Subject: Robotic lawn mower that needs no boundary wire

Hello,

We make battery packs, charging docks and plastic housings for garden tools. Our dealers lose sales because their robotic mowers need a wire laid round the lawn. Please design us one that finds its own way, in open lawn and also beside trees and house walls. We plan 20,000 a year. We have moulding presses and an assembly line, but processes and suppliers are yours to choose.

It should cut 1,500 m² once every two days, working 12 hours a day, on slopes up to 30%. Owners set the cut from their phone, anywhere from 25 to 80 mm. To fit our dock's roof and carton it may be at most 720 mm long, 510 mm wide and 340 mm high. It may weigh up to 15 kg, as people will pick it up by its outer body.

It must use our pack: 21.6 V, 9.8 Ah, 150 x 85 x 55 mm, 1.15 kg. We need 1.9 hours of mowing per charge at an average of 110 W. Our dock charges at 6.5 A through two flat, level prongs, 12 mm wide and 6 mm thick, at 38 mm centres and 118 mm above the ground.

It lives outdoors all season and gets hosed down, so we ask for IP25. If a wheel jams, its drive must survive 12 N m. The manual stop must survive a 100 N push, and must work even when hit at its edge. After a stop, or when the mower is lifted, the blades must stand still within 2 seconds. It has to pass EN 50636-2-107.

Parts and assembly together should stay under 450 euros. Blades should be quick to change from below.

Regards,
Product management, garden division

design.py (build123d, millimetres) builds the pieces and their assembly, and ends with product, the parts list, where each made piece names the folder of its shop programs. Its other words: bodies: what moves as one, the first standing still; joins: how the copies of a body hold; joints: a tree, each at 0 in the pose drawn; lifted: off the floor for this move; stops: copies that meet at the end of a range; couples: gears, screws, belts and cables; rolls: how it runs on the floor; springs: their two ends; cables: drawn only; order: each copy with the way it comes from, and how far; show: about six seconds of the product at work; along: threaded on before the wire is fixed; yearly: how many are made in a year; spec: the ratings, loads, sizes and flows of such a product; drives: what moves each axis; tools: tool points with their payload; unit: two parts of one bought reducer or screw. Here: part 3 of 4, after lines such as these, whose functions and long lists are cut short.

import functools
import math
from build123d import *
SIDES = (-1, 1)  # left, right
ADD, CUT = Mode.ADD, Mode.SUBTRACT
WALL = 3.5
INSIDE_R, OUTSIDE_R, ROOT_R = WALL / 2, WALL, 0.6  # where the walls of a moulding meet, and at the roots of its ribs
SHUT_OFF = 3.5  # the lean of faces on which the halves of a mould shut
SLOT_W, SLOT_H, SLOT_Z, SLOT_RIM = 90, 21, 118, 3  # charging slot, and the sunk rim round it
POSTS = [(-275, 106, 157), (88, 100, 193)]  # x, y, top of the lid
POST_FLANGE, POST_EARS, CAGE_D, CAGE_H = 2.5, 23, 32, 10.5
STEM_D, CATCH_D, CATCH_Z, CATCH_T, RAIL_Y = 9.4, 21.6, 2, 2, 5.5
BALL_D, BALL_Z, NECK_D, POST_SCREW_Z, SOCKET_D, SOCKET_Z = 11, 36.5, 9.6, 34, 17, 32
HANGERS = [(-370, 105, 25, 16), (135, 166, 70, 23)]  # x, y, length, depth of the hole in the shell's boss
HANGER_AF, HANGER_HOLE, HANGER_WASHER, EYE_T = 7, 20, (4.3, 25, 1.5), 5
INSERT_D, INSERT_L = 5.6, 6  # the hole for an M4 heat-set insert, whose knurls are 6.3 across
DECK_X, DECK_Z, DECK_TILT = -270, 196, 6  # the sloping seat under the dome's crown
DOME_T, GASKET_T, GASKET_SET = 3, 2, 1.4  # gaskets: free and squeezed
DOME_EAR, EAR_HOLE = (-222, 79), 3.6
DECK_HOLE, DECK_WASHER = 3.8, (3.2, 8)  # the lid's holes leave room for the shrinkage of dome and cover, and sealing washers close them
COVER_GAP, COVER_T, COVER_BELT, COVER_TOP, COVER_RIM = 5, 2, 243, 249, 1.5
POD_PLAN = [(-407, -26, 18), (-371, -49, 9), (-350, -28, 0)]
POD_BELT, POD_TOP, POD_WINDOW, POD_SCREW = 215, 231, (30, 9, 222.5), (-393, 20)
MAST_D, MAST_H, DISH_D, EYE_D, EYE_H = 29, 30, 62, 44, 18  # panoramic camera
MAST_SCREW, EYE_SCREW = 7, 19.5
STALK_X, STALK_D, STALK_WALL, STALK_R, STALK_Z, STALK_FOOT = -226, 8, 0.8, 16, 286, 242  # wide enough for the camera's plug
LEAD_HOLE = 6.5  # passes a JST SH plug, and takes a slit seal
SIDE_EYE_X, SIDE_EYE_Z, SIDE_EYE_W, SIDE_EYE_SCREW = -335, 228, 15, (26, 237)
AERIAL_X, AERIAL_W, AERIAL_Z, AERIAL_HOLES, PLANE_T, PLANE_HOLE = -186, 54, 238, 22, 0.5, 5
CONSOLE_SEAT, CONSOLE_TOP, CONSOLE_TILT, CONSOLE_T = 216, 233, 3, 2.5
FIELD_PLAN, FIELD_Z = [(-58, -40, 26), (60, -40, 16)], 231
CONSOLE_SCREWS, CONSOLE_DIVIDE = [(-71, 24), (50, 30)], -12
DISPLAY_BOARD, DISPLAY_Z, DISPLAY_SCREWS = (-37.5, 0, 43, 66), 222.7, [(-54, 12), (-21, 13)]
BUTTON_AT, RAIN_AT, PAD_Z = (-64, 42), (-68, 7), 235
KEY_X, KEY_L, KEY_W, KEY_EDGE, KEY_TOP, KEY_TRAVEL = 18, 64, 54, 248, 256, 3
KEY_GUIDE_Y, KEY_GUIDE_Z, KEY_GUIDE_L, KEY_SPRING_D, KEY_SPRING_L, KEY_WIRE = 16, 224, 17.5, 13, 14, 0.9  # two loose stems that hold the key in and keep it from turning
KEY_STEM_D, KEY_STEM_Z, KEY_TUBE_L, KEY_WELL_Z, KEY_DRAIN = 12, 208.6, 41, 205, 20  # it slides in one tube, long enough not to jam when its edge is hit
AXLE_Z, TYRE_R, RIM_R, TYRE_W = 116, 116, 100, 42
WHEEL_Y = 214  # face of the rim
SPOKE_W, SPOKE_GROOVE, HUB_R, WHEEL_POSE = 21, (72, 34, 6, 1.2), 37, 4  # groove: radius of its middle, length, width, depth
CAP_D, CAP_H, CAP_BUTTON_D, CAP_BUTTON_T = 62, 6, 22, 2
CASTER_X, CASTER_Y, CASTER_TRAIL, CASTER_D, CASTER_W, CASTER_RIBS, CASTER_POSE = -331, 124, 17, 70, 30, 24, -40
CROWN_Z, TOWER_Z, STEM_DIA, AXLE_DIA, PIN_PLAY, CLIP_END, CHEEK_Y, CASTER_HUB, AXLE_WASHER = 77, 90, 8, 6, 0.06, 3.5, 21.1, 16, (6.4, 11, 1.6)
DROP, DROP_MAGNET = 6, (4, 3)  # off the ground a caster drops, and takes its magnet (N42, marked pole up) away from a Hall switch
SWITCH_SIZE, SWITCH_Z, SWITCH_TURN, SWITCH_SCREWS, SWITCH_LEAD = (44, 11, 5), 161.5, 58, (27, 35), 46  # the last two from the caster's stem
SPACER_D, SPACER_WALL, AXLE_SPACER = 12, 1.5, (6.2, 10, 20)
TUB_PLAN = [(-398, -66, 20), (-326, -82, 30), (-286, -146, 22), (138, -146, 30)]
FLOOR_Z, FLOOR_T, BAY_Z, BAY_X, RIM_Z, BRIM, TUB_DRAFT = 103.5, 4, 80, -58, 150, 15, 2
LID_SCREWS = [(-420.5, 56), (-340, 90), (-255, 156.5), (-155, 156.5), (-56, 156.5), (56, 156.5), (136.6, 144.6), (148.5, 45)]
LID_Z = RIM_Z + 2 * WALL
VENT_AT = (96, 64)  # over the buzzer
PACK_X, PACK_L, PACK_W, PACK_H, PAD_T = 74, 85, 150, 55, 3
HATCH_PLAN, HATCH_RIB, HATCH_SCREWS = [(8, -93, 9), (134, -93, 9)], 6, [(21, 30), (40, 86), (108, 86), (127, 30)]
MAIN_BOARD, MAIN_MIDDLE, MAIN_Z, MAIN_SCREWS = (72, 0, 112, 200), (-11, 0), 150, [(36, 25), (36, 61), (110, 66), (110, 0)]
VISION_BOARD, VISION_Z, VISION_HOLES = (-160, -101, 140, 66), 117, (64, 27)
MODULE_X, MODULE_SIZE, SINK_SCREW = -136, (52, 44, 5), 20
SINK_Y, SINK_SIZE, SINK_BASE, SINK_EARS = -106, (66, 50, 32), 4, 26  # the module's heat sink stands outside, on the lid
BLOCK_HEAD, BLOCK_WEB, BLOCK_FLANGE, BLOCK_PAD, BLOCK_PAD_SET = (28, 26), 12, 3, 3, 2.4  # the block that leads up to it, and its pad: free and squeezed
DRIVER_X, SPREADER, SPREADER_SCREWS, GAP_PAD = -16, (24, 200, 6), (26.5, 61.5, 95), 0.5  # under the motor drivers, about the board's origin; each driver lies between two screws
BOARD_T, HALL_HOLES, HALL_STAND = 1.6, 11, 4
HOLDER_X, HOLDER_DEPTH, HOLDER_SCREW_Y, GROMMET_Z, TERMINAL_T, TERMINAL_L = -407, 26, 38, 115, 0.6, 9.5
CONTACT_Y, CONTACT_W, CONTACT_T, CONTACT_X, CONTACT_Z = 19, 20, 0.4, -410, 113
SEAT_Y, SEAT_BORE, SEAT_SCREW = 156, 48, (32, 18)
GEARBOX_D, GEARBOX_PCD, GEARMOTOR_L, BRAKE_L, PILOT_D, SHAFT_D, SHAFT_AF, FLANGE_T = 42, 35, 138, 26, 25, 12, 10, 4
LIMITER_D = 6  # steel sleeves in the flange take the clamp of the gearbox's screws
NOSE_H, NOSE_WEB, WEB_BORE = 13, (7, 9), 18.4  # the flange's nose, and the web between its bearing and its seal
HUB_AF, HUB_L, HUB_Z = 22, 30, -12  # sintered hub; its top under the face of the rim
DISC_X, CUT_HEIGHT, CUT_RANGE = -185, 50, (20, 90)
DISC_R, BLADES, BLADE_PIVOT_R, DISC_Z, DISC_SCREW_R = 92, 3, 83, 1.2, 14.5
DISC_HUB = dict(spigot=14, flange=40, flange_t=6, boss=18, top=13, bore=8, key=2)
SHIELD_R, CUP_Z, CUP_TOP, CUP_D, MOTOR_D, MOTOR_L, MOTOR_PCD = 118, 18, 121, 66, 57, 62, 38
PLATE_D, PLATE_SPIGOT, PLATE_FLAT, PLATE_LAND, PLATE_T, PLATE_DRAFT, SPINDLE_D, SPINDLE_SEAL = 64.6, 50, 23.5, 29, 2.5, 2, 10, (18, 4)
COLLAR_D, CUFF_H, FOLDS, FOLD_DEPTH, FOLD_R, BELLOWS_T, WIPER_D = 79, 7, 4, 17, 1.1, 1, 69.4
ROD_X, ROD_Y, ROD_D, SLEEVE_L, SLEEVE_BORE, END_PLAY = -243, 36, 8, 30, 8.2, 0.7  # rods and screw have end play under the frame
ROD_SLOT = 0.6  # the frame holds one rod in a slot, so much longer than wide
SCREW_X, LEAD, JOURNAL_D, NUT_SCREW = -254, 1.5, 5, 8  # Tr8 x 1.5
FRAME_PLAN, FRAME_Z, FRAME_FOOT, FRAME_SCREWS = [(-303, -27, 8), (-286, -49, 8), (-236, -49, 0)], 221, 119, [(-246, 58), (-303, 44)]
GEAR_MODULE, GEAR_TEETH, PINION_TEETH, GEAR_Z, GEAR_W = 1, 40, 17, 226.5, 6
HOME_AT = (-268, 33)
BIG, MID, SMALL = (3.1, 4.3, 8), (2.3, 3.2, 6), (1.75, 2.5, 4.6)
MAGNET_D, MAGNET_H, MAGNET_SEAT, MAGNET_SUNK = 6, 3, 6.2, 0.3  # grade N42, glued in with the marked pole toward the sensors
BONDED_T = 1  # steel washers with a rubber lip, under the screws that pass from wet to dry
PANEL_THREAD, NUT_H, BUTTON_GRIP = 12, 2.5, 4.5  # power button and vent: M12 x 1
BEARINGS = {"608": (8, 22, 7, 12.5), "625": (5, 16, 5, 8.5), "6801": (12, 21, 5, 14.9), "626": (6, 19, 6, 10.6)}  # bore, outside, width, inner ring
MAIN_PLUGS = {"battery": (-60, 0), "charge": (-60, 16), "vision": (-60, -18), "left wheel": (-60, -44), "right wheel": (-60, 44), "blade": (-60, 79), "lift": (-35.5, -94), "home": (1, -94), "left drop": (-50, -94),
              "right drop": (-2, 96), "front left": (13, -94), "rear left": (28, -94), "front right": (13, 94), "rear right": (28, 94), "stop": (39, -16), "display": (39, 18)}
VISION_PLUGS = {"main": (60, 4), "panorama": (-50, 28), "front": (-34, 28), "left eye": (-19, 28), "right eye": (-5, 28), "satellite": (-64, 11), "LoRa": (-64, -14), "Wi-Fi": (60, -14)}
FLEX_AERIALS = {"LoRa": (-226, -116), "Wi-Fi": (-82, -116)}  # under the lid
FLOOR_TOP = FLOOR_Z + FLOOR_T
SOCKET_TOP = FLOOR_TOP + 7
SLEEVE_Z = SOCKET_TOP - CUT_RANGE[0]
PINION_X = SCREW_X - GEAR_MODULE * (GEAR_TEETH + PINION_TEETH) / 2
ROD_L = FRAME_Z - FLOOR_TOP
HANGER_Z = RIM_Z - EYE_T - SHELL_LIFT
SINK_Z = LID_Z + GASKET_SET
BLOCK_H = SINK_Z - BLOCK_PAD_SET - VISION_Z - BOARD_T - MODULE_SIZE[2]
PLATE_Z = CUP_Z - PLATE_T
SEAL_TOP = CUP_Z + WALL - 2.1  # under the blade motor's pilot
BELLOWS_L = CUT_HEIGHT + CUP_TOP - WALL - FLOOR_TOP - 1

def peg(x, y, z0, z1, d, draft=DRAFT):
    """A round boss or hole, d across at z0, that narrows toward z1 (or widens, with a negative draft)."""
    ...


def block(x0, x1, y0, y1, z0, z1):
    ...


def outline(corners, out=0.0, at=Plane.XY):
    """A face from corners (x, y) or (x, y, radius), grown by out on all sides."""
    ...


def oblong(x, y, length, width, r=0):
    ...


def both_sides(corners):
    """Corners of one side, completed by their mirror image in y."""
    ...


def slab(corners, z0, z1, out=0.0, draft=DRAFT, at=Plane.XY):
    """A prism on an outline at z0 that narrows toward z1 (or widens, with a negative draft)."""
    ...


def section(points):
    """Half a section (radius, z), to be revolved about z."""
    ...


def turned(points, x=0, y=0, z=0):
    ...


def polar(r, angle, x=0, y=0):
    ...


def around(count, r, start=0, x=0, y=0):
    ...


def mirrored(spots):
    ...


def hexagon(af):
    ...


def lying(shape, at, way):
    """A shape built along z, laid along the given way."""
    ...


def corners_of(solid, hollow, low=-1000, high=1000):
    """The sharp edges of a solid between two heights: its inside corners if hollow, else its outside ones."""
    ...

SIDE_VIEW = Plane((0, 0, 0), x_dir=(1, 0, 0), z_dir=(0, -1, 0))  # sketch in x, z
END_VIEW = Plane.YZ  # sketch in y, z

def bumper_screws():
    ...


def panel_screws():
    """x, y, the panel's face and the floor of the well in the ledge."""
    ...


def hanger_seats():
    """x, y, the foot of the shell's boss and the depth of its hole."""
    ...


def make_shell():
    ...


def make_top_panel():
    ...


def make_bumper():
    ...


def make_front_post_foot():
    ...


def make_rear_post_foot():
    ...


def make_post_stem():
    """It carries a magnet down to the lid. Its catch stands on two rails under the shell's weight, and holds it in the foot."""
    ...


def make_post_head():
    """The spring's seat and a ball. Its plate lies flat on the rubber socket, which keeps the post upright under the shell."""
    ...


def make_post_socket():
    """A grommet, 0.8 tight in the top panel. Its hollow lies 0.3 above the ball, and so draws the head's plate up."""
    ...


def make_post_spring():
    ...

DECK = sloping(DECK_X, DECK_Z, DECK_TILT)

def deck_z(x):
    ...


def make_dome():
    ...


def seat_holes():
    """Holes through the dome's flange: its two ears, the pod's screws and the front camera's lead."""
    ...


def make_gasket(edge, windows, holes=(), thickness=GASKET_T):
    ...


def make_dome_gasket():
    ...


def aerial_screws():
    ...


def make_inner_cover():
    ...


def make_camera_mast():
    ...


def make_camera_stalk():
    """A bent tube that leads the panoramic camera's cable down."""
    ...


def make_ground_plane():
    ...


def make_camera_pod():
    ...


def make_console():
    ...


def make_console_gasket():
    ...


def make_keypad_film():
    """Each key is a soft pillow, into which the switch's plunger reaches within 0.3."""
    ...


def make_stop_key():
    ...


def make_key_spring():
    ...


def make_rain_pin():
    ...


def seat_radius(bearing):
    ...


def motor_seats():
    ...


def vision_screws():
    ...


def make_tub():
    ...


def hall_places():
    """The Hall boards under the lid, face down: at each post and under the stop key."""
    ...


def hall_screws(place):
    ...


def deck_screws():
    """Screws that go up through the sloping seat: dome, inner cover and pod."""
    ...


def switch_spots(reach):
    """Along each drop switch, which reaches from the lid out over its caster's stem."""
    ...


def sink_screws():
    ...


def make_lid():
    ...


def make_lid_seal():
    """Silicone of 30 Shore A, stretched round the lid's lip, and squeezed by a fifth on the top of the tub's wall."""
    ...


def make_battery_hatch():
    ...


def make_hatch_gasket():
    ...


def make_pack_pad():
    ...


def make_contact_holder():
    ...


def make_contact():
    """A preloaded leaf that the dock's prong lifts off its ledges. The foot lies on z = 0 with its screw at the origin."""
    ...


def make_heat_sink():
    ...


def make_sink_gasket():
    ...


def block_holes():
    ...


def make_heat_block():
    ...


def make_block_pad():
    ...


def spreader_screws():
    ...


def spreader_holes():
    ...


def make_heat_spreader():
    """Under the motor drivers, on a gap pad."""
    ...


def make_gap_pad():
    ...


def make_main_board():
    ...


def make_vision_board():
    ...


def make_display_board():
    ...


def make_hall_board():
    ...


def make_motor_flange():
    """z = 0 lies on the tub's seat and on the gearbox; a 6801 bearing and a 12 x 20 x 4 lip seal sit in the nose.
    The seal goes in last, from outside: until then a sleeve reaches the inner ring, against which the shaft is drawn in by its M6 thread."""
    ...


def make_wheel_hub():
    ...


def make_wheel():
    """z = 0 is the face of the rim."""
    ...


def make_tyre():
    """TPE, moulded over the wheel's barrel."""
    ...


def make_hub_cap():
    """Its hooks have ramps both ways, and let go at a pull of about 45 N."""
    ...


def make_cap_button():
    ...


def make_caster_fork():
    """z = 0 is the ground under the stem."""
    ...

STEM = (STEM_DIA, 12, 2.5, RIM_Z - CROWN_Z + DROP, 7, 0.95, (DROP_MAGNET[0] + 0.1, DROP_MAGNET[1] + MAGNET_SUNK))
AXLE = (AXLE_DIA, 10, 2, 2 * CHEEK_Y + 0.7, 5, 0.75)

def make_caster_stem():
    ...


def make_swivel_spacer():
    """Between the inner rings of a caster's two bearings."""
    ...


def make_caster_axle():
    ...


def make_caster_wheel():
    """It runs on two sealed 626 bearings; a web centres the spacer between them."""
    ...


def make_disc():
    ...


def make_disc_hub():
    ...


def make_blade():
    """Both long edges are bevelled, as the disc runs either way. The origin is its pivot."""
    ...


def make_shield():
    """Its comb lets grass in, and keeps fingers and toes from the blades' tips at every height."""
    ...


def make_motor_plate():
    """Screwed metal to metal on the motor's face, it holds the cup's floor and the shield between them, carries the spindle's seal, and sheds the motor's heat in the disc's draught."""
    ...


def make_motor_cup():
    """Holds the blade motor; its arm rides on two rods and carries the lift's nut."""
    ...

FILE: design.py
def bellows_section(share):
    """The wall's outer face (0), its inner face (1) or a surface between, from the lower cuff to the upper one."""
    cuff, pitch, out = COLLAR_D / 2 + BELLOWS_T / 2 - 0.1, (BELLOWS_L - 2 * CUFF_H) / FOLDS, (0.5 - share) * BELLOWS_T
    root, slope = cuff - 2, pitch / 2 / FOLD_DEPTH
    corners = [(root + FOLD_DEPTH * (k % 2), CUFF_H + k * pitch / 2) for k in range(1, 2 * FOLDS)]
    line = [Vector(p) for p in ((cuff, 0), (cuff, CUFF_H + 2 * slope), *corners, (cuff, BELLOWS_L - CUFF_H - 2 * slope), (cuff, BELLOWS_L))]

    def corner(before, p, after):
        a, b = (p - before).normalized(), (after - p).normalized()
        moved = p + Vector(a.Y + b.Y, -a.X - b.X) * (out / (1 + a.dot(b)))
        return moved.X, moved.Y, FOLD_R + math.copysign(1, a.cross(b).Z) * out

    return [(cuff + out, 0), *(corner(*line[k:k + 3]) for k in range(len(line) - 2)), (cuff + out, BELLOWS_L)]


@functools.cache
def make_bellows():
    """Its folds are 110 long when laid flat, and span 85 at the highest cut; they close to 14, and have 15 at the lowest. A lip over the tub's collar keeps clippings out of them."""
    lip = CUFF_H - 0.5
    with BuildPart() as bellows:
        revolve(section(bellows_section(0) + bellows_section(1)[::-1]))
        revolve(section([(WIPER_D / 2, lip), (COLLAR_D / 2 + 0.3, lip), (COLLAR_D / 2 + 0.3, lip + BELLOWS_T), (WIPER_D / 2, lip + BELLOWS_T)]))
    return bellows.part


def make_guide_rod():
    with BuildPart() as rod:
        add(peg(0, 0, 0, ROD_L, ROD_D, 0))
        chamfer(rod.edges().filter_by(GeomType.CIRCLE), 0.5)
    return rod.part


def frame_body(depth, foot):
    """The frame's outside (depth 0), or what lies depth inside it. It runs on past the open rear."""
    top = FRAME_Z + WALL - depth
    body = slab(both_sides([*FRAME_PLAN[:-1], (FRAME_PLAN[-1][0] + 20 + 2 * depth, FRAME_PLAN[-1][1])]), top, foot, -depth, -0.6)
    return body.fillet(OUTSIDE_R - depth / 2, body.edges().group_by(Axis.Z)[-1].sort_by(Axis.X)[:-1])


def behind_frame():
    """All that lies behind the frame's open rear, which leans forward."""
    return Plane((FRAME_PLAN[-1][0], 0, FRAME_Z + WALL)).rotated((0, -SHUT_OFF, 0)) * block(0, 100, -100, 100, -150, 50)


def home_place():
    return Location((*HOME_AT, FRAME_Z + WALL + HALL_STAND))


@functools.cache
def make_lift_frame():
    top, rods = FRAME_Z + WALL, mirrored([(ROD_X, ROD_Y)])
    foot = both_sides([(-312, -30, 6), (-309, -52, 8), (-256, -65, 6), (FRAME_PLAN[-1][0] + 16, -65, 0)])
    halls = [(HOME_AT[0] + s * HALL_HOLES, HOME_AT[1]) for s in SIDES]
    with BuildPart() as frame:
        add([frame_body(0, FRAME_FOOT + 1), slab(foot, FRAME_FOOT, FRAME_FOOT + WALL)])
        add(behind_frame(), mode=CUT)
        fillet(corners_of(frame.part, hollow=True), INSIDE_R)
        add(frame_body(WALL, FRAME_FOOT - 1), mode=CUT)
        add([peg(x, y, top - 1, SLEEVE_Z + SLEEVE_L + CUT_RANGE[1], ROD_D + 5) for x, y in rods] + [peg(SCREW_X, 0, top + 1, FRAME_Z - 3, 21.4), *(peg(x, y, top - 1, top + HALL_STAND, SMALL[2] + 0.2) for x, y in halls)])
        with BuildSketch(Plane.XY.offset(FRAME_Z + END_PLAY)):
            with Locations(rods[0]):
                Circle((ROD_D + 0.05) / 2)
            with Locations(rods[1]):
                SlotOverall(ROD_D + 0.05 + ROD_SLOT, ROD_D + 0.05, rotation=90)
        extrude(amount=-8, mode=CUT)
        add([turned([(0, FRAME_Z - 3), (8.4, FRAME_Z - 3), (seat_radius("625"), FRAME_Z - 2.6), (seat_radius("625"), FRAME_Z + 2), (6.8, FRAME_Z + 2), (6.8, top + 1), (0, top + 1)], SCREW_X)], mode=CUT)
        add([peg(PINION_X, y, FRAME_Z, top, d, 0) for y, d in ((0, 7.1), (-8.5, 3.4), (8.5, 3.4))] + [peg(x, y, top + HALL_STAND, top - 1.6, SMALL[0], 0.5) for x, y in halls], mode=CUT)
        add([peg(x, y, FRAME_FOOT, FRAME_FOOT + WALL, BIG[1], 0) for x, y in mirrored(FRAME_SCREWS)], mode=CUT)
    return frame.part


def gear_face(teeth):
    """Involute teeth of 20 degrees with 0.15 of backlash in the pair; a tooth points to +x."""
    pitch, base = GEAR_MODULE * teeth / 2, GEAR_MODULE * teeth / 2 * math.cos(math.radians(20))
    root, tip = pitch - 1.25 * GEAR_MODULE, pitch + GEAR_MODULE
    involute = lambda r: math.tan(a := math.acos(min(base / r, 1))) - a
    half = lambda r: math.degrees((math.pi * GEAR_MODULE / 2 - 0.075) / (2 * pitch) + involute(pitch) - involute(r))
    radii, edges = [max(base, root + 0.1) + (tip - max(base, root + 0.1)) * t for t in (0, 0.25, 0.6, 1)], []
    for k in range(teeth):
        a, step = 360 * k / teeth, 360 / teeth
        up, down = [polar(r, a - half(r)) for r in radii], [polar(r, a + half(r)) for r in radii[::-1]]
        foot = [polar(root, a + half(root)), polar(root, a + step - half(root)), polar(radii[0], a + step - half(radii[0]))]
        edges += [Edge.make_spline([Vector(p) for p in up]), Edge.make_line(up[-1], down[0]), Edge.make_spline([Vector(p) for p in down]), *(Edge.make_line(p, q) for p, q in zip([down[-1], *foot], foot))]
    return Face(Wire(edges))


def flatted(d, z0, z1):
    """A shaft or bore with a flat 0.5 deep toward +y."""
    return peg(0, 0, z0, z1, d, 0) - block(-d, d, d / 2 - 0.5, d, z0, z1)


def make_spur_gear(teeth, bore):
    root = GEAR_MODULE * (teeth / 2 - 1.25)
    with BuildPart() as gear:
        extrude(gear_face(teeth), GEAR_W, dir=(0, 0, 1))
        revolve(section([(bore / 2 + 1.9, GEAR_W), (root - 1.8, GEAR_W), (root - 1.9, 2.4), (bore / 2 + 2, 2.4)]), mode=CUT)
        add(flatted(bore + 0.06, 0, GEAR_W), mode=CUT)
    return gear.part


@functools.cache
def make_lift_gear():
    return make_spur_gear(GEAR_TEETH, JOURNAL_D)


@functools.cache
def make_lift_pinion():
    return make_spur_gear(PINION_TEETH, 4)


# ---------------------------------------------------------------- Bought parts
def make_ring(bore, outside, height, z=0):
    with BuildPart() as ring:
        add(peg(0, 0, z, z + height, outside, 0))
        if bore:
            Hole(bore / 2)
    return ring.part


def make_turned(points, holes=()):
    """A part of revolution with holes (x, y, z0, z1, d)."""
    with BuildPart() as part:
        revolve(section(points))
        for x, y, z0, z1, d in holes:
            add(peg(x, y, z0, z1, d, 0), mode=CUT)
    return part.part


def make_tapping_screw(d, length):
    head, high = 0.95 * d, 0.83 * d
    with BuildPart() as screw:
        revolve(section([(0, -length), (0.1 * d, -length), (d / 2, 0.8 * d - length), (d / 2, 0), (head, 0), (head, 0.58 * high), (0.66 * head, high), (0, high)]))
        add([block(-0.45 * d, 0.45 * d, -0.1 * d, 0.1 * d, 0.5 * high, high), block(-0.1 * d, 0.1 * d, -0.45 * d, 0.45 * d, 0.5 * high, high)], mode=CUT)
    return screw.part


def make_socket_screw(d, length, head_d, head_h, af, crown=0.9):
    with BuildPart() as screw:
        revolve(section([(0, -length), (0.4 * d, -length), (d / 2, 0.12 * d - length), (d / 2, 0), (head_d / 2, 0), (head_d / 2, head_h * (0.9 if crown > 0.8 else 0.3)), (head_d / 2 * crown, head_h), (0, head_h)]))
        add(slab(hexagon(af), head_h, 0.45 * head_h, draft=0), mode=CUT)
    return screw.part


def make_blade_screw():
    """z = 0 bears on the disc; the blade swings on the shoulder."""
    with BuildPart() as screw:
        revolve(section([(0, -6), (1.6, -6), (2, -5.5), (2, 0), (3, 0), (3, DISC_Z), (5.5, DISC_Z), (5.5, DISC_Z + 1), (3, DISC_Z + 2.4), (0, DISC_Z + 2.4)]))
        add(slab(hexagon(2.5), DISC_Z + 2.4, DISC_Z + 0.6, draft=0), mode=CUT)
    return screw.part


def make_e_clip(groove, outside, thickness):
    with BuildPart() as clip:
        add(make_ring(groove, outside, thickness))
        extrude(outline([(0, -0.4 * groove), (outside, -0.5 * groove), (outside, 0.5 * groove), (0, 0.4 * groove)]), thickness, mode=CUT)
    return clip.part


def make_o_ring(bore, cord):
    with BuildPart() as ring:
        Torus((bore + cord) / 2, cord / 2)
    return ring.part


def make_gearmotor():
    """The face of the gearbox lies on z = 0."""
    r, box, brake = GEARBOX_D / 2, -52, BRAKE_L - GEARMOTOR_L
    return make_turned([(0, -GEARMOTOR_L), (r - 3, -GEARMOTOR_L), (r - 1, 6 - GEARMOTOR_L), (r, 6 - GEARMOTOR_L), (r, brake - 1), (r - 1, brake - 1), (r - 1, brake), (r, brake), (r, box - 4), (r - 1.5, box - 4), (r - 1.5, box), (r, box), (r, 0), (PILOT_D / 2, 0), (PILOT_D / 2, 2), (9, 2), (9, 1.5),
                        (SHAFT_D / 2 + 0.05, 1.5), (SHAFT_D / 2 + 0.05, -20), (0, -20)], [(x, y, 0, -9, 4) for x, y in around(4, GEARBOX_PCD / 2, 45)])


SHOULDER_Z = WHEEL_Y + HUB_Z - HUB_L - SEAT_Y


def make_gearmotor_shaft():
    end = SHOULDER_Z + HUB_L - 1
    with BuildPart() as shaft:
        add([peg(0, 0, -19.9, SHOULDER_Z, SHAFT_D, 0), slab(hexagon(SHAFT_AF), SHOULDER_Z, end, draft=0)])
        add(peg(0, 0, end, end - 18, 6, 0), mode=CUT)
    return shaft.part


def make_blade_motor():
    face, r, bore = CUP_Z + WALL, MOTOR_D / 2, SPINDLE_D / 2 + 0.05
    return make_turned([(bore, face - 2), (PILOT_D / 2, face - 2), (PILOT_D / 2, face), (r, face), (r, face + 9), (r - 1, face + 9), (r - 1, face + MOTOR_L - 14), (r, face + MOTOR_L - 14), (r, face + MOTOR_L - 2), (r - 2, face + MOTOR_L), (0, face + MOTOR_L),
                        (0, face + MOTOR_L - 10), (bore, face + MOTOR_L - 10)], [(x, y, face, face + 9, 4) for x, y in around(4, MOTOR_PCD / 2, 45)])


def make_blade_motor_shaft():
    """The seal runs above the shoulder; below it is a 2 x 2 key."""
    top, key, r = DISC_HUB["top"], DISC_HUB["key"], SPINDLE_D / 2
    with BuildPart() as shaft:
        revolve(section([(0, DISC_Z + 0.8), (4, DISC_Z + 0.8), (4, top), (r - 0.3, top), (r, top + 0.8), (r, CUP_Z + WALL + MOTOR_L - 10.1), (0, CUP_Z + WALL + MOTOR_L - 10.1)]))
        add(block(3, 4 + key / 2 - 0.1, 0.02 - key / 2, key / 2 - 0.02, DISC_Z + 3, top))
        add(peg(0, 0, 0, DISC_Z + 13, 4, 0), mode=CUT)
    return shaft.part


def make_lift_motor():
    return make_turned([(0, -56), (11, -56), (12.2, -53), (12.2, -21), (12.5, -21), (12.5, 0), (3.5, 0), (3.5, 2.5), (2.05, 2.5), (2.05, -8), (0, -8)], [(0, s * 8.5, 0, -5, 3) for s in SIDES])


def make_lift_motor_shaft():
    with BuildPart() as shaft:
        add([peg(0, 0, -7.9, GEAR_Z - FRAME_Z, 4, 0), flatted(4, GEAR_Z - FRAME_Z, GEAR_Z + GEAR_W + 2.2 - FRAME_Z)])
        add(turned([(1.6, 0), (3, 0), (3, 0.7), (1.6, 0.7)], z=GEAR_Z + GEAR_W - FRAME_Z), mode=CUT)  # for an E-clip
    return shaft.part


def make_lead_screw():
    """The lower bearing locates it; the upper journal slides in its bearing."""
    with BuildPart() as screw:
        add([peg(0, 0, SOCKET_TOP - 5, SOCKET_TOP, JOURNAL_D, 0), peg(0, 0, SOCKET_TOP, FRAME_Z - 3 - END_PLAY, 8, 0), peg(0, 0, SOCKET_TOP, GEAR_Z, JOURNAL_D - 0.02, 0), flatted(JOURNAL_D - 0.02, GEAR_Z, GEAR_Z + GEAR_W + 2.2)])
        add(turned([(2, 0), (3, 0), (3, 0.8), (2, 0.8)], z=GEAR_Z + GEAR_W), mode=CUT)  # for an E-clip
    return screw.part


def make_lead_nut():
    return make_turned([(4.05, -11.5), (5.1, -11.5), (5.1, 0), (11, 0), (11, 3.5), (4.05, 3.5)], [(x, y, 0, 3.5, 3.5) for x, y in around(4, NUT_SCREW)])


def make_battery():
    """Twelve 21700 cells and their protection board in a case, with a socket at its front edge."""
    with BuildPart() as pack:
        add(slab(oblong(0, 0, PACK_L, PACK_W, 5), 0, PACK_H, draft=0))
        fillet(pack.edges().group_by(Axis.Z)[0], 2)
        add(block(-PACK_L / 2, 10 - PACK_L / 2, -10, 10, PACK_H - 11, PACK_H - 2), mode=CUT)
    return pack.part


def make_vision_module():
    with BuildPart() as module:
        add(slab(oblong(0, 0, *MODULE_SIZE[:2], 2), 0, MODULE_SIZE[2], draft=0))
        add([peg(s * SINK_SCREW, 0, 0.5, MODULE_SIZE[2], 3, 0) for s in SIDES], mode=CUT)
    return module.part


def make_panoramic_camera():
    r = EYE_D / 2
    return make_turned([(0, 0), (r, 0), (r, 4), (r + 1.5, 5), (r + 1.5, 10), (r, 11), (r - 3, 11), (r - 4, EYE_H - 1.5), (r - 6, EYE_H), (r - 9, EYE_H - 1), (0, EYE_H + 1)], [(0, s * EYE_SCREW, 0, 5.5, 2.5) for s in SIDES])


def make_front_camera():
    """Colour camera, depth sensor and lamp behind one glass."""
    (width, height, z), nose = POD_WINDOW, POD_PLAN[0][0]
    with BuildPart() as camera:
        add([block(nose + 5, nose + 18, -15.5, 15.5, z - 6.5, POD_TOP - 2.4), slab(oblong(0, z, width - 0.4, height - 0.4, 3.8), nose + 5, nose + 1, 0, 0, END_VIEW)])
        add([END_VIEW * peg(y, z, nose + 1, nose + 1.8, d, 0) for y, d in ((-9, 6), (0, 4), (9, 6))], mode=CUT)
    return camera.part


def make_side_sensor():
    """Looks along +y; its tab is screwed under the inner cover."""
    (y, z), half = SIDE_EYE_SCREW, SIDE_EYE_W / 2 - 0.2
    with BuildPart() as sensor:
        add([slab(oblong(0, SIDE_EYE_Z, 2 * half, 2 * half, 3), -32, -46, 0, 0, SIDE_VIEW), block(-4, 4, y - 4, 34, z - 1.8, z)])
        add([peg(0, y, z - 2, z, SMALL[1], 0), lying(peg(0, 0, 45, 46, 7, 0), (0, 0, SIDE_EYE_Z), (0, 1, 0))], mode=CUT)
    return sensor.part


def make_patch_aerial():
    with BuildPart() as aerial:
        add([slab(oblong(0, 0, 35, 35, 3), 0, 4, draft=0), slab(oblong(0, 0, 25, 25, 2), 4, 8, draft=0)])
    return aerial.part


def make_push_button():
    return make_turned([(0, -13), (5.5, -13), (PANEL_THREAD / 2, -12), (PANEL_THREAD / 2, 0), (7.6, 0), (7.6, 2), (6.4, 3), (6, 6), (3.5, 8), (0, 8.5)])


def make_vent():
    return make_turned([(0, -7), (5.5, -7), (PANEL_THREAD / 2, -6.5), (PANEL_THREAD / 2, 0), (8.5, 0), (8.5, 4), (7, 5.5), (0, 5.5)])


def make_lock_nut():
    with BuildPart() as nut:
        extrude(outline(hexagon(15)), NUT_H, dir=(0, 0, 1))
        Hole(PANEL_THREAD / 2)
    return nut.part


def make_grommet():
    return make_turned([(0, -3.5), (7, -3.5), (7, -1.7), (5.4, -1.7), (5.4, 1.7), (5.9, 1.9), (5, 3.5), (0, 3.5)], [(0, s * 1.6, -3.5, 3.5, 2) for s in SIDES])


def make_wire_seal(cable):
    r = LEAD_HOLE / 2
    return make_turned([(cable / 2, 0), (r - 0.15, 0), (r + 0.4, 0.8), (r + 0.4, 3.2), (r - 0.15, 4), (cable / 2, 4)])


def make_ring_terminal():
    """Its barrel points along +x."""
    with BuildPart() as terminal:
        add([peg(0, 0, 0, TERMINAL_T, 5.5, 0), block(0, 5, -1.2, 1.2, 0, TERMINAL_T), lying(peg(0, 0, 4, TERMINAL_L, 3.2, 0), (0, 0, 1.7), (1, 0, 0))])
        add([peg(0, 0, 0, TERMINAL_T, 3.2, 0), lying(peg(0, 0, 6, TERMINAL_L, 2, 0), (0, 0, 1.7), (1, 0, 0))], mode=CUT)
    return terminal.part


def make_drop_switch():
    """It senses at the origin; its lead leaves the far end."""
    length, width, height = SWITCH_SIZE
    with BuildPart() as switch:
        add(slab(oblong(length / 2 - 5, 0, length, width, 2), 0, height, draft=0))
        add([peg(x, 0, z, height, d, 0) for x in SWITCH_SCREWS for z, d in ((0, SMALL[1]), (2, 5))], mode=CUT)
    return switch.part


def make_hanger(length):
    """A hexagon spacer; z = 0 is its lower, tapped end."""
    with BuildPart() as hanger:
        add([slab(hexagon(HANGER_AF), 0, length, draft=0), peg(0, 0, length, length + INSERT_L, 4, 0)])
        add(peg(0, 0, 0, 11, 4, 0), mode=CUT)
    return hanger.part


def make_bearing(name):
    """Its inner and its outer ring."""
    bore, outside, width, inner = BEARINGS[name]
    return make_ring(bore, inner, width), make_ring(inner + 0.6, outside, width)


def make_shaft_seal(shaft=SHAFT_D, outside=20):
    r = outside / 2
    return make_turned([(shaft / 2 - 0.15, 2.4), (r - 1.4, 2), (r - 1.4, 0), (r + 0.05, 0), (r + 0.05, 4), (shaft / 2 + 0.6, 4)])


def make_pan_screw(d, length, head_d, head_h):
    with BuildPart() as screw:
        revolve(section([(0, -length), (0.4 * d, -length), (d / 2, 0.12 * d - length), (d / 2, 0), (head_d / 2, 0), (head_d / 2, 0.6 * head_h), (0.33 * head_d, head_h), (0, head_h)]))
        add([block(-0.45 * d, 0.45 * d, -0.1 * d, 0.1 * d, 0.5 * head_h, head_h), block(-0.1 * d, 0.1 * d, -0.45 * d, 0.45 * d, 0.5 * head_h, head_h)], mode=CUT)
    return screw.part


def make_cable_tie():
    r = COLLAR_D / 2 + BELLOWS_T - 0.15
    with BuildPart() as tie:
        add([make_ring(2 * r, 2 * r + 2.5, 4.8), block(r + 1, r + 5, -7, -0.2, 0, 4.8)])
        add(block(0, 2 * r, -0.2, 0.2, 0, 4.8), mode=CUT)
    return tie.part


def make_flex_aerial():
    return make_gasket(oblong(0, 0, 12, 40, 1), [], thickness=0.4)


# ---------------------------------------------------------------- Places
FLIP = Rot(180, 0, 0)  # a screw that is driven from below
DRIVES = [Location(Plane((0, s * SEAT_Y, AXLE_Z), x_dir=(1, 0, 0), z_dir=(0, s, 0))) for s in SIDES]
WHEELS = [drive * Pos(0, 0, WHEEL_Y - SEAT_Y) * Rot(0, 0, WHEEL_POSE) for drive in DRIVES]
SHAFTS = [drive * Rot(0, 0, WHEEL_POSE) for drive in DRIVES]
FORKS = [Pos(CASTER_X, s * CASTER_Y, 0) * Rot(0, 0, CASTER_POSE) for s in SIDES]
CASTERS = [fork * Location(Plane((CASTER_TRAIL, 0, CASTER_D / 2), x_dir=(1, 0, 0), z_dir=(0, -s, 0))) for s, fork in zip(SIDES, FORKS)]
CUTTER = Pos(DISC_X, 0, CUT_HEIGHT)
PIVOTS = [CUTTER * Rot(0, 0, 360 * k / BLADES) * Pos(BLADE_PIVOT_R, 0, 0) for k in range(BLADES)]
NUT = Pos(SCREW_X, 0, CUT_HEIGHT + CUP_TOP)
PINION = Pos(PINION_X, 0, 0) * Rot(0, 0, 180 / PINION_TEETH)
POST_PLACES = [Pos(*post) for post in mirrored(POSTS)]
CONTACTS = [Location(Plane((CONTACT_X, s * CONTACT_Y, CONTACT_Z), x_dir=(0, 0, 1), z_dir=(-1, 0, 0))) for s in SIDES]
MAIN, VISION, DISPLAY = Pos(*MAIN_BOARD[:2], MAIN_Z), Pos(*VISION_BOARD[:2], VISION_Z), Pos(*DISPLAY_BOARD[:2], DISPLAY_Z - BOARD_T)
MODULE = Pos(MODULE_X, VISION_BOARD[1], VISION_Z + BOARD_T)
HALLS = [*hall_places(), home_place()]
KEY_GUIDES = [Pos(x, y, 0) for x, y in mirrored([(KEY_X, KEY_GUIDE_Y)])]
GROMMET_X = TUB_PLAN[0][0] + 1 + WALL / 2
SPREAD = MAIN * Pos(DRIVER_X, 0, -GAP_PAD)
BLOCK = Pos(MODULE_X, SINK_Y, VISION_Z + BOARD_T + MODULE_SIZE[2])
SWITCHES = [Pos(CASTER_X, s * CASTER_Y, SWITCH_Z) * Rot(0, 0, -s * SWITCH_TURN) for s in SIDES]
TERMINALS = [contact * Pos(0, 0, CONTACT_T) * Rot(0, 0, -90 * s) for s, contact in zip(SIDES, CONTACTS)]


def over(spots, z, turn=Location()):
    return [Pos(x, y, z) * turn for x, y in spots]


if __name__ == "__main__":
    big, mid, mid_13, mid_16, small = (make_tapping_screw(*size) for size in ((3.9, 13), (2.9, 9.5), (2.9, 13), (2.9, 16), (2.2, 6.5)))
    m4_10, m6_20 = make_socket_screw(4, 10, 7, 4, 3), make_socket_screw(6, 20, 10, 6, 5)
    button_3, button_4, button_4_12 = make_socket_screw(3, 6, 5.7, 1.65, 2, 0.5), make_socket_screw(4, 10, 7.6, 2.2, 2.5, 0.5), make_socket_screw(4, 12, 7.6, 2.2, 2.5, 0.5)
    button_3_8, bonded_3, bonded_4, o_ring = make_socket_screw(3, 8, 5.7, 1.65, 2, 0.5), make_ring(3.05, 6.4, BONDED_T), make_ring(4.1, 8, BONDED_T), make_o_ring(50, 2)
    inner_608, outer_608, inner_625, outer_625, inner_6801, outer_6801, inner_626, outer_626 = (ring for name in BEARINGS for ring in make_bearing(name))
    magnet, hall_board, cuff_clamp, insert = make_ring(0, MAGNET_D, MAGNET_H), make_hall_board(), make_cable_tie(), make_ring(4, INSERT_D, INSERT_L)
    assembly = Compound(children=[
        Pos() * make_tub(),  # Tub-1
        *[drive * make_motor_flange() for drive in DRIVES],  # Motor flange
        *[drive * Pos(0, 0, NOSE_WEB[1]) * make_shaft_seal() for drive in DRIVES],  # Shaft seal
        *[drive * Pos(0, 0, 2) * outer_6801 for drive in DRIVES],  # Wheel bearing outer
        *[drive * Pos(0, 0, 2) * inner_6801 for drive in DRIVES],  # Wheel bearing inner
        *[drive * Pos(0, 0, 0.75) * o_ring for drive in DRIVES],  # Flange O-ring
        *[drive * make_gearmotor() for drive in DRIVES],  # Wheel gearmotor
        *[shaft * make_gearmotor_shaft() for shaft in SHAFTS],  # Wheel gearmotor shaft
        *[drive * spot * make_ring(4.4, LIMITER_D, FLANGE_T) for drive in DRIVES for spot in over(around(4, GEARBOX_PCD / 2, 45), 0)],  # Gearbox sleeve
        *[drive * spot * bonded_4 for drive in DRIVES for spot in over(around(4, GEARBOX_PCD / 2, 45), FLANGE_T)],  # Gearbox washer
        *[drive * spot * m4_10 for drive in DRIVES for spot in over(around(4, GEARBOX_PCD / 2, 45), FLANGE_T + BONDED_T)],  # Gearbox screw
        *[drive * Pos(x, z - AXLE_Z, FLANGE_T) * big for drive in DRIVES for x, z in motor_seats()],  # Flange screw
        *[shaft * Pos(0, 0, SHOULDER_Z) * make_wheel_hub() for shaft in SHAFTS],  # Wheel hub
        *[wheel * make_wheel() for wheel in WHEELS],  # Wheel
        *[wheel * make_tyre() for wheel in WHEELS],  # Tyre
        *[wheel * Pos(0, 0, HUB_Z + 3.2) * make_ring(6.4, 18, 1.6) for wheel in WHEELS],  # Wheel washer
        *[wheel * Pos(0, 0, HUB_Z + 4.8) * m6_20 for wheel in WHEELS],  # Wheel screw
        *[wheel * make_hub_cap() for wheel in WHEELS],  # Hub cap
        *[wheel * Pos(0, 0, CAP_H - 1) * make_cap_button() for wheel in WHEELS],  # Cap button
        *[fork * Pos(0, 0, z) * outer_608 for fork in FORKS for z in (TOWER_Z, RIM_Z - 7)],  # Swivel bearing outer
        *[fork * Pos(0, 0, z) * inner_608 for fork in FORKS for z in (TOWER_Z, RIM_Z - 7)],  # Swivel bearing inner
        *[fork * Pos(0, 0, TOWER_Z + 7) * make_swivel_spacer() for fork in FORKS],  # Swivel spacer
        *[fork * make_caster_fork() for fork in FORKS],  # Caster fork
        *[fork * Pos(0, 0, CROWN_Z) * make_caster_stem() for fork in FORKS],  # Caster stem
        *[fork * Pos(0, 0, CROWN_Z + STEM[3]) * make_e_clip(7, 14, 0.9) for fork in FORKS],  # Stem clip
        *[fork * Pos(0, 0, CROWN_Z + STEM[3] + CLIP_END - STEM[-1][1]) * make_ring(0, *DROP_MAGNET) for fork in FORKS],  # Drop magnet
        *[caster * make_caster_wheel() for caster in CASTERS],  # Caster wheel
        *[caster * Pos(0, 0, z) * outer_626 for caster in CASTERS for z in (-CASTER_HUB, CASTER_HUB - BEARINGS["626"][2])],  # Caster bearing outer
        *[caster * Pos(0, 0, z) * inner_626 for caster in CASTERS for z in (-CASTER_HUB, CASTER_HUB - BEARINGS["626"][2])],  # Caster bearing inner
        *[caster * Pos(0, 0, -AXLE_SPACER[2] / 2) * make_ring(*AXLE_SPACER) for caster in CASTERS],  # Axle spacer
        *[caster * Pos(0, 0, z) * make_ring(*AXLE_WASHER) for caster in CASTERS for z in (-CASTER_HUB - AXLE_WASHER[2], CASTER_HUB)],  # Axle washer
        *[caster * Pos(0, 0, -CHEEK_Y - 0.2) * make_caster_axle() for caster in CASTERS],  # Caster axle
        *[caster * Pos(0, 0, AXLE[3] - CHEEK_Y - 0.2) * make_e_clip(5, 11, 0.7) for caster in CASTERS],  # Axle clip
        *[spot * make_guide_rod() for spot in over(mirrored([(ROD_X, ROD_Y)]), FLOOR_TOP)],  # Guide rod
        *[Pos(SCREW_X, 0, z) * outer_625 for z in (SOCKET_TOP - 5, FRAME_Z - 3)],  # Lift bearing outer
        *[Pos(SCREW_X, 0, z) * inner_625 for z in (SOCKET_TOP - 5, FRAME_Z - 3)],  # Lift bearing inner
        Pos(SCREW_X, 0, 0) * make_lead_screw(),  # Lead screw-1
        NUT * make_lead_nut(),  # Lead nut-1
        *[NUT * Pos(0, s * NUT_SCREW, 3.5) * mid_13 for s in SIDES],  # Nut screw
        CUTTER * make_motor_cup(),  # Motor cup-1
        Pos(*HOME_AT, CUT_HEIGHT + FRAME_Z - 2 - CUT_RANGE[1] - MAGNET_SUNK - MAGNET_H) * magnet,  # Home magnet-1
        Pos(DISC_X, 0, FLOOR_TOP + 0.5) * make_bellows(),  # Bellows-1
        *[Pos(DISC_X, 0, FLOOR_TOP + z) * cuff_clamp for z in (1.2, BELLOWS_L - 3.85)],  # Bellows clamp
        CUTTER * Pos(0, 0, CUP_Z - 0.75) * o_ring,  # Cup O-ring-1
        CUTTER * make_blade_motor(),  # Blade motor-1
        CUTTER * make_blade_motor_shaft(),  # Blade motor shaft-1
        CUTTER * make_shield(),  # Shield-1
        CUTTER * make_motor_plate(),  # Motor plate-1
        CUTTER * Pos(0, 0, SEAL_TOP - SPINDLE_SEAL[1]) * make_shaft_seal(SPINDLE_D, SPINDLE_SEAL[0]),  # Spindle seal-1
        *[CUTTER * spot * bonded_4 for spot in over(around(4, MOTOR_PCD / 2, 45), PLATE_Z, FLIP)],  # Shield washer
        *[CUTTER * spot * button_4_12 for spot in over(around(4, MOTOR_PCD / 2, 45), PLATE_Z - BONDED_T, FLIP)],  # Shield screw
        CUTTER * make_disc_hub(),  # Disc hub-1
        CUTTER * Pos(0, 0, DISC_Z - 1.6) * make_ring(4.3, 12, 1.6),  # Spindle washer-1
        CUTTER * Pos(0, 0, DISC_Z - 1.6) * FLIP * button_4_12,  # Spindle screw-1
        CUTTER * make_disc(),  # Disc-1
        *[CUTTER * spot * button_4 for spot in over(around(3, DISC_SCREW_R, 60), DISC_Z, FLIP)],  # Disc screw
        *[pivot * Pos(0, 0, DISC_Z) * insert for pivot in PIVOTS],  # Blade insert
        *[pivot * make_blade() for pivot in PIVOTS],  # Blade
        *[pivot * Pos(0, 0, DISC_Z) * FLIP * make_blade_screw() for pivot in PIVOTS],  # Blade screw

        Pos() * make_lift_frame(),  # Lift frame-1
        *[spot * big for spot in over(mirrored(FRAME_SCREWS), FRAME_FOOT + WALL)],  # Frame screw
        Pos(PINION_X, 0, FRAME_Z) * make_lift_motor(),  # Lift motor-1
        PINION * Pos(0, 0, FRAME_Z) * make_lift_motor_shaft(),  # Lift motor shaft-1
        *[Pos(PINION_X, s * 8.5, FRAME_Z + WALL) * button_3_8 for s in SIDES],  # Lift motor screw
        PINION * Pos(0, 0, GEAR_Z) * make_lift_pinion(),  # Lift pinion-1
        PINION * Pos(0, 0, GEAR_Z + GEAR_W + 0.05) * make_e_clip(3.2, 7, 0.6),  # Pinion clip-1
        Pos(SCREW_X, 0, GEAR_Z) * make_lift_gear(),  # Lift gear-1
        Pos(SCREW_X, 0, GEAR_Z + GEAR_W + 0.05) * make_e_clip(4, 9, 0.7),  # Gear clip-1
        MAIN * make_main_board(),  # Main board-1
        SPREAD * make_gap_pad(),  # Gap pad-1
        SPREAD * Pos(0, 0, -SPREADER[2]) * make_heat_spreader(),  # Heat spreader-1
        *[MAIN * spot * button_3 for spot in over(spreader_screws(), BOARD_T)],  # Spreader screw
        *[spot * mid for spot in over(mirrored(MAIN_SCREWS), MAIN_Z + BOARD_T) + over(vision_screws(), VISION_Z + BOARD_T)],  # Board screw
        VISION * make_vision_board(),  # Vision board-1
        MODULE * make_vision_module(),  # Vision module-1
        BLOCK * make_heat_block(),  # Heat block-1
        *[BLOCK * spot * button_3 for spot in over(block_holes(), BLOCK_FLANGE)],  # Sink screw
        BLOCK * Pos(0, 0, BLOCK_H) * make_block_pad(),  # Block pad-1
        Pos(0, 0, LID_Z) * make_sink_gasket(),  # Sink gasket-1
        Pos(MODULE_X, SINK_Y, SINK_Z) * make_heat_sink(),  # Heat sink-1
        *[spot * mid_13 for spot in over(sink_screws(), SINK_Z + SINK_BASE)],  # Fin screw
        *[hall * hall_board for hall in HALLS],  # Hall board
        *[spot * small for hall in HALLS for spot in hall_screws(hall)],  # Hall screw
        Pos(GROMMET_X, 0, GROMMET_Z) * Rot(0, 90, 0) * make_grommet(),  # Grommet-1
        Pos() * make_contact_holder(),  # Contact holder-1
        *[Pos(HOLDER_X - 2.4, s * HOLDER_SCREW_Y, SLOT_Z) * Rot(0, -90, 0) * big for s in SIDES],  # Holder screw
        *[contact * make_contact() for contact in CONTACTS],  # Charging contact
        *[terminal * make_ring_terminal() for terminal in TERMINALS],  # Ring terminal
        *[terminal * Pos(0, 0, TERMINAL_T) * mid for terminal in TERMINALS],  # Contact screw
        Pos(0, 0, BAY_Z + PACK_H) * make_pack_pad(),  # Pack pad-1
        Pos(PACK_X, 0, BAY_Z) * make_battery(),  # Battery-1
        Pos(0, 0, BAY_Z - GASKET_T) * make_hatch_gasket(),  # Hatch gasket-1
        Pos() * make_battery_hatch(),  # Battery hatch-1
        *[spot * big for spot in over(mirrored(HATCH_SCREWS), BAY_Z - GASKET_SET - WALL, FLIP)],  # Hatch screw
        Pos(0, 0, RIM_Z) * make_lid_seal(),  # Lid seal-1
        Pos() * make_lid(),  # Lid-1
        *[spot * big for spot in over(mirrored(LID_SCREWS), RIM_Z + WALL)],  # Lid screw
        Pos(*VENT_AT, POSTS[1][2]) * make_vent(),  # Vent-1
        *[spot * make_flex_aerial() for spot in over(FLEX_AERIALS.values(), LID_Z - WALL, FLIP)],  # Flex aerial
        *[switch * make_drop_switch() for switch in SWITCHES],  # Drop switch
        *[switch * Pos(x, 0, 2) * small for switch in SWITCHES for x in SWITCH_SCREWS],  # Switch screw
        *[spot * make_wire_seal(2) for spot in over(switch_spots(SWITCH_LEAD), LID_Z - 4)],  # Switch seal
        *[post * make_front_post_foot() for post in POST_PLACES[:2]],  # Front post foot
        *[post * make_rear_post_foot() for post in POST_PLACES[2:]],  # Rear post foot
        *[post * spot * mid_13 for post in POST_PLACES for spot in over(around(2, POST_EARS), POST_FLANGE)],  # Post screw
        *[post * Pos(0, 0, CAGE_H) * make_post_spring() for post in POST_PLACES],  # Post spring
        *[post * make_post_stem() for post in POST_PLACES],  # Post stem
        *[post * make_post_head() for post in POST_PLACES],  # Post head
        *[post * Pos(0, 0, POST_SCREW_Z) * mid_13 for post in POST_PLACES],  # Stem screw
        *[post * Pos(0, 0, CATCH_Z + MAGNET_SUNK) * magnet for post in POST_PLACES],  # Post magnet
        *[post * make_post_socket() for post in POST_PLACES],  # Post socket
        Pos() * make_inner_cover(),  # Inner cover-1
        Pos(DECK_X, 0, COVER_TOP) * make_camera_mast(),  # Camera mast-1
        *[spot * mid for spot in over(mirrored([(DECK_X, MAST_SCREW)]), COVER_TOP - COVER_T, FLIP)],  # Mast screw
        Pos(DECK_X, 0, COVER_TOP + MAST_H) * make_panoramic_camera(),  # Panoramic camera-1
        *[spot * make_pan_screw(2.5, 6, 5, 2.1) for spot in over(mirrored([(DECK_X, EYE_SCREW)]), COVER_TOP + MAST_H - 2, FLIP)],  # Camera screw
        Pos(STALK_X, 0, STALK_FOOT) * make_camera_stalk(),  # Camera stalk-1
        *[Pos(SIDE_EYE_X, 0, 0) * Rot(0, 0, turn) * make_side_sensor() for turn in (180, 0)],  # Side sensor
        Pos(AERIAL_X, 0, AERIAL_Z - PLANE_T) * make_ground_plane(),  # Ground plane-1
        Pos(AERIAL_X, 0, AERIAL_Z) * make_patch_aerial(),  # Patch aerial-1
        *[spot * small for spot in over(mirrored([(SIDE_EYE_X, SIDE_EYE_SCREW[0])]), SIDE_EYE_SCREW[1] - 1.8, FLIP) + over(aerial_screws(), AERIAL_Z - PLANE_T, FLIP)],  # Sensor screw
        DECK.location * make_dome_gasket(),  # Dome gasket-1
        Pos() * make_dome(),  # Dome-1
        *[Pos(x, y, deck_z(x) + GASKET_SET + DOME_T + 0.7) * mid_13 for x, y in mirrored([DOME_EAR])],  # Ear screw
        *[Pos(*spot) * FLIP * make_ring(*DECK_WASHER, BONDED_T) for spot in deck_screws()],  # Deck washer
        *[Pos(x, y, z - BONDED_T) * FLIP * mid_16 for x, y, z in deck_screws()],  # Deck screw
        Pos(*seat_holes()[-1][:2], deck_z(seat_holes()[-1][0]) - 4) * make_wire_seal(3),  # Wire seal-1
        Pos() * make_camera_pod(),  # Camera pod-1
        Pos() * make_front_camera(),  # Front camera-1
        Pos(0, 0, CONSOLE_SEAT) * make_console_gasket(),  # Console gasket-1
        Pos() * make_console(),  # Console-1
        *[spot * bonded_3 for spot in over(mirrored(CONSOLE_SCREWS), CONSOLE_SEAT - WALL, FLIP)],  # Console washer
        *[spot * mid_13 for spot in over(mirrored(CONSOLE_SCREWS), CONSOLE_SEAT - WALL - BONDED_T, FLIP)],  # Console screw
        DISPLAY * make_display_board(),  # Display board-1
        *[spot * small for spot in over(mirrored(DISPLAY_SCREWS), DISPLAY_Z - BOARD_T, FLIP)],  # Display screw
        Pos(0, 0, FIELD_Z) * make_keypad_film(),  # Keypad film-1
        Pos(*BUTTON_AT, PAD_Z) * make_push_button(),  # Power button-1
        *[Pos(*spot) * make_lock_nut() for spot in ((*VENT_AT, POSTS[1][2] - WALL - NUT_H), (*BUTTON_AT, PAD_Z - BUTTON_GRIP - NUT_H))],  # Lock nut
        *[spot * make_rain_pin() for spot in over(mirrored([RAIN_AT]), PAD_Z)],  # Rain pin
        Pos() * make_stop_key(),  # Stop key-1
        Pos(KEY_X, 0, KEY_STEM_Z + MAGNET_SUNK) * magnet,  # Key magnet-1
        *[guide * Pos(0, 0, FIELD_Z) * make_key_spring() for guide in KEY_GUIDES],  # Key spring
        *[guide * Pos(0, 0, KEY_GUIDE_Z - 0.8) * make_ring(3.2, 9, 0.8) for guide in KEY_GUIDES],  # Key washer
        *[guide * Pos(0, 0, KEY_GUIDE_Z - 0.8) * FLIP * mid for guide in KEY_GUIDES],  # Key screw
        Pos() * make_shell(),  # Shell-1
        Pos() * make_top_panel(),  # Top panel-1
        *[Pos(x, y, floor - 2) * FLIP * mid for x, y, _, floor in panel_screws()],  # Panel screw
        Pos() * make_bumper(),  # Bumper-1
        *[Pos(x, y, z - 4) * FLIP * mid_13 for x, y, z in bumper_screws()],  # Bumper screw
        *[Pos(x, y, z) * insert for x, y, z, _ in hanger_seats()],  # Hanger insert
        *[spot * make_hanger(HANGERS[0][2]) for spot in over(mirrored([HANGERS[0][:2]]), HANGER_Z)],  # Front hanger
        *[spot * make_hanger(HANGERS[1][2]) for spot in over(mirrored([HANGERS[1][:2]]), HANGER_Z)],  # Rear hanger
        *[Pos(x, y, HANGER_Z) * FLIP * make_ring(*HANGER_WASHER) for x, y, *_ in hanger_seats()],  # Hanger washer
        *[Pos(x, y, HANGER_Z - HANGER_WASHER[2]) * FLIP * button_4 for x, y, *_ in hanger_seats()],  # Hanger screw
    ])


# ---------------------------------------------------------------- Product
UP, DOWN, FRONT, REAR = [0, 0, 1], [0, 0, -1], [-1, 0, 0], [1, 0, 0]
HANDS = [(1, "left", [0, -1, 0], [0, 1, 0]), (2, "right", [0, 1, 0], [0, -1, 0])]  # copy, name, outward, inward
BLACK, DARK = "#141416 plastic", "#2b2b30 plastic"


def made(material, finish, *names, **more):
    return {name: {"folder": name.lower().replace(" ", "_"), "material": material, "finish": finish, **more} for name in names}


def standard(size, *names, **more):
    return {name: {"bought": size, **more} for name in names}


def unit(size, material, finish, grams, **more):
    return {"bought": size, "material": material, "finish": finish, "grams": grams, **more}


def tapped(d, pitch, spots, z0, z1):
    return [{"male": False, "d": d, "pitch": pitch, "from": [x, y, z0], "to": [x, y, z1]} for x, y in spots]


def panel_thread(end):
    return [{"male": True, "d": PANEL_THREAD, "pitch": 1, "from": [0, 0, 0], "to": [0, 0, end]}]


def copies(name, count, group=1):
    """The names of a piece's copies: the first count of them, or a later group of as many."""
    return [f"{name}-{k + 1}" for k in range((group - 1) * count, group * count)]


def each(k, *names):
    return [f"{name}-{k}" for name in names]


def put(names, way=UP, travel=40, **more):
    return {"put": [names] if isinstance(names, str) else names, "from": way, "travel": travel, **more}


def built_aside(name, first, steps, way, travel):
    return [{"group": name, "steps": [{"put": [first]}, *steps]}, put("@" + name, way, travel)]


def swivelled(way):
    """A way as it stands on the casters."""
    return list(Vector(way).rotate(Axis.Z, CASTER_POSE))


def lead(d, *corners, finish="black rubber", riding=0, bend=None):
    """A cable in straight runs, bent at its corners to 3.5 diameters; the first few corners may ride with the cutter."""
    points = [Vector(p) for p in corners]
    ways = [(q - p).normalized() for p, q in zip(points, points[1:])]
    backs = [0, *((bend or 3.5 * d) * math.tan(math.radians(a.get_angle(b) / 2)) for a, b in zip(ways, ways[1:])), 0]
    through = []
    for k, way in enumerate(ways):
        room = min(1, 0.99 * (points[k + 1] - points[k]).length / (backs[k] + backs[k + 1] or 1))
        through += [(k, points[k] + way * backs[k] * room, way), (k + 1, points[k + 1] - way * backs[k + 1] * room, way)]
    return {"d": d, "finish": finish, "through": [["cutter" if k < riding else "chassis", list(p), list(way)] for k, p, way in through]}


def plug(board, spot, *heights):
    """Points over a plug, or with negative heights under it."""
    return [(board * Pos(*spot, z + BOARD_T * (z > 0))).position for z in heights]


def to_main(name, z, aside=0):
    """Down into a plug from the level z."""
    return [p + Vector(0, aside, 0) for p in plug(MAIN, MAIN_PLUGS[name], z - MAIN_Z - BOARD_T, 2)]


def to_vision(name, z):
    return plug(VISION, VISION_PLUGS[name], z - VISION_Z - BOARD_T, 1)


def along_wall(side, lane):
    """A run to the rear along the tub's side wall and over the wheel drive; the lanes lie one over the other."""
    return [(x, side * y, z + 3.5 * lane) for x, y, z in ((-266, 137.5, 111), (-62, 137.5, 111), (-30, 114, 142), (-6, 114, 142))]


FEET = copies("Front post foot", 2) + copies("Rear post foot", 2)
HANGER_COPIES = copies("Front hanger", 2) + copies("Rear hanger", 2)
# The motors' shafts and the ends of the lead screw are ordered as drawn.
GEARMOTOR = "brushless planetary gear motor 42 mm 24 V 40 W 104:1 with Hall sensors and spring-applied holding brake 0.06 N m"
BLADE_MOTOR = "brushless motor 57 mm 24 V 65 W 3000 rpm with Hall sensors and sealed bearings"
LIFT_MOTOR = "DC gear motor 25 mm 24 V 5 W 280 rpm with encoder"
LEAD_SET = "lead screw Tr8x1.5 with flange nut"
FLAKE = "zinc flake steel"

product = {
    "name": "Boundary-free robotic lawn mower",
    "yearly": 20000,
    "pieces": {
        **made("PP", "#e4e4e8 plastic", "Shell"), **made("PP", "#cdcdd4 plastic", "Top panel"), **made("ASA", "#77777d plastic", "Bumper"), **made("ASA", "#d2151e plastic", "Stop key"),
        **made("ASA", BLACK, "Console", "Camera pod"), **made("ASA", DARK, "Hub cap"), **made("PC", "clear", "Dome"), **made("PC", "#d9dadd plastic", "Camera mast"), **made("PC-ABS", BLACK, "Lid", "Inner cover"),
        **made("PP-GF30", DARK, "Tub", "Battery hatch", "Wheel", "Shield", "Lift frame"), **made("PA6-GF30", DARK, "Motor cup"), **made("TPE", "black rubber", "Tyre"),
        **made("PA6-GF30", BLACK, "Motor flange", "Caster fork", "Disc", "Post stem", "Contact holder"), **made("PA6", BLACK, "Caster wheel", "Post head"), **made("acetal (POM)", BLACK, "Front post foot", "Rear post foot"),
        **made("acetal (POM)", "white plastic", "Lift gear", "Lift pinion"), **made("rubber EPDM", "black rubber", "Bellows", "Post socket"), **made("silicone", "grey rubber", "Lid seal"),
        **made("foam", "black foam", "Dome gasket", "Console gasket", "Hatch gasket", "Sink gasket", "Pack pad"), **made("TPU", BLACK, "Keypad film"),  # smoked, so that the display shines through; moulded and not embossed
        **made("sintered steel", "blackened steel", "Wheel hub"), **made("aluminium A380", "aluminium", "Motor plate"),
        **made("stainless steel 304", "stainless steel", "Caster stem", "Caster axle", "Rain pin", "Guide rod", "Swivel spacer", "Camera stalk", "Post spring", "Key spring"), **made("stainless steel 420", "stainless steel", "Blade"),
        **made("aluminium 6061-T6", "aluminium", "Disc hub"), **made("aluminium 6063-T6", "aluminium", "Heat sink", "Heat block"), **made("aluminium 5052-H32", "aluminium", "Cap button"),
        **made("aluminium 6063-T6", "aluminium", "Heat spreader", threads=tapped(3, 0.5, spreader_holes(), SPREADER[2], 0)),
        **made("galvanised steel DX51D", "zinc steel", "Ground plane"), **made("phosphor bronze", "nickel", "Charging contact", flexible=True),
        **made("FR4", "green plastic", "Main board", "Vision board", "Display board", "Hall board"),
        # The metric screws of wheels, gearboxes, lift motor, shield, disc, blades and hangers are bought with a locking patch on the thread. Those in the wet are coated with zinc flake.
        **standard("TAPPING 3.9x13", "Flange screw", "Frame screw", "Holder screw", "Hatch screw", "Lid screw"),
        **standard("TAPPING 2.9x9.5", "Board screw", "Contact screw", "Mast screw", "Key screw", "Panel screw"),
        **standard("TAPPING 2.9x13", "Nut screw", "Post screw", "Ear screw", "Console screw", "Bumper screw", "Stem screw", "Fin screw"), **standard("TAPPING 2.9x16", "Deck screw"),
        **standard("TAPPING 2.2x6.5", "Hall screw", "Sensor screw", "Display screw", "Switch screw"), **standard("ISO4762 M4x10", "Gearbox screw", finish=FLAKE), **standard("ISO4762 M6x20", "Wheel screw", finish=FLAKE),
        **standard("ISO7380 M4x12", "Shield screw", "Spindle screw", finish=FLAKE), **standard("ISO7380 M4x10", "Disc screw", "Hanger screw", finish=FLAKE), **standard("ISO7380 M3x6", "Sink screw", "Spreader screw"), **standard("ISO7045 M2.5x6", "Camera screw"),
        **standard("ISO7380 M3x8", "Lift motor screw"), **standard("DIN6799 3.2", "Pinion clip"), **standard("BEARING 6801", "Wheel bearing inner", "Wheel bearing outer"),
        **{f"{place} bearing {ring}": unit(f"ball bearing {size}-2RS", "steel", "steel", grams) for place, size, weights in (("Swivel", 608, (4, 8)), ("Caster", 626, (2.5, 5.5)), ("Lift", 625, (1.5, 3.5))) for ring, grams in zip(("inner", "outer"), weights)},
        **standard("DIN6799 7", "Stem clip", finish="stainless steel"), **standard("DIN6799 5", "Axle clip", finish="stainless steel"), **standard("DIN6799 4", "Gear clip"), **standard("ORING 50x2", "Flange O-ring", "Cup O-ring"),
        **standard("MAGNET 6x3", "Home magnet", "Post magnet", "Key magnet"), **standard("MAGNET 4x3", "Drop magnet"),
        **dict.fromkeys(("Blade insert", "Hanger insert"), unit("knurled heat-set insert M4 x 6 for a 5.6 hole", "brass", "brass", 0.7, threads=tapped(4, 0.7, [(0, 0)], 0, INSERT_L))),
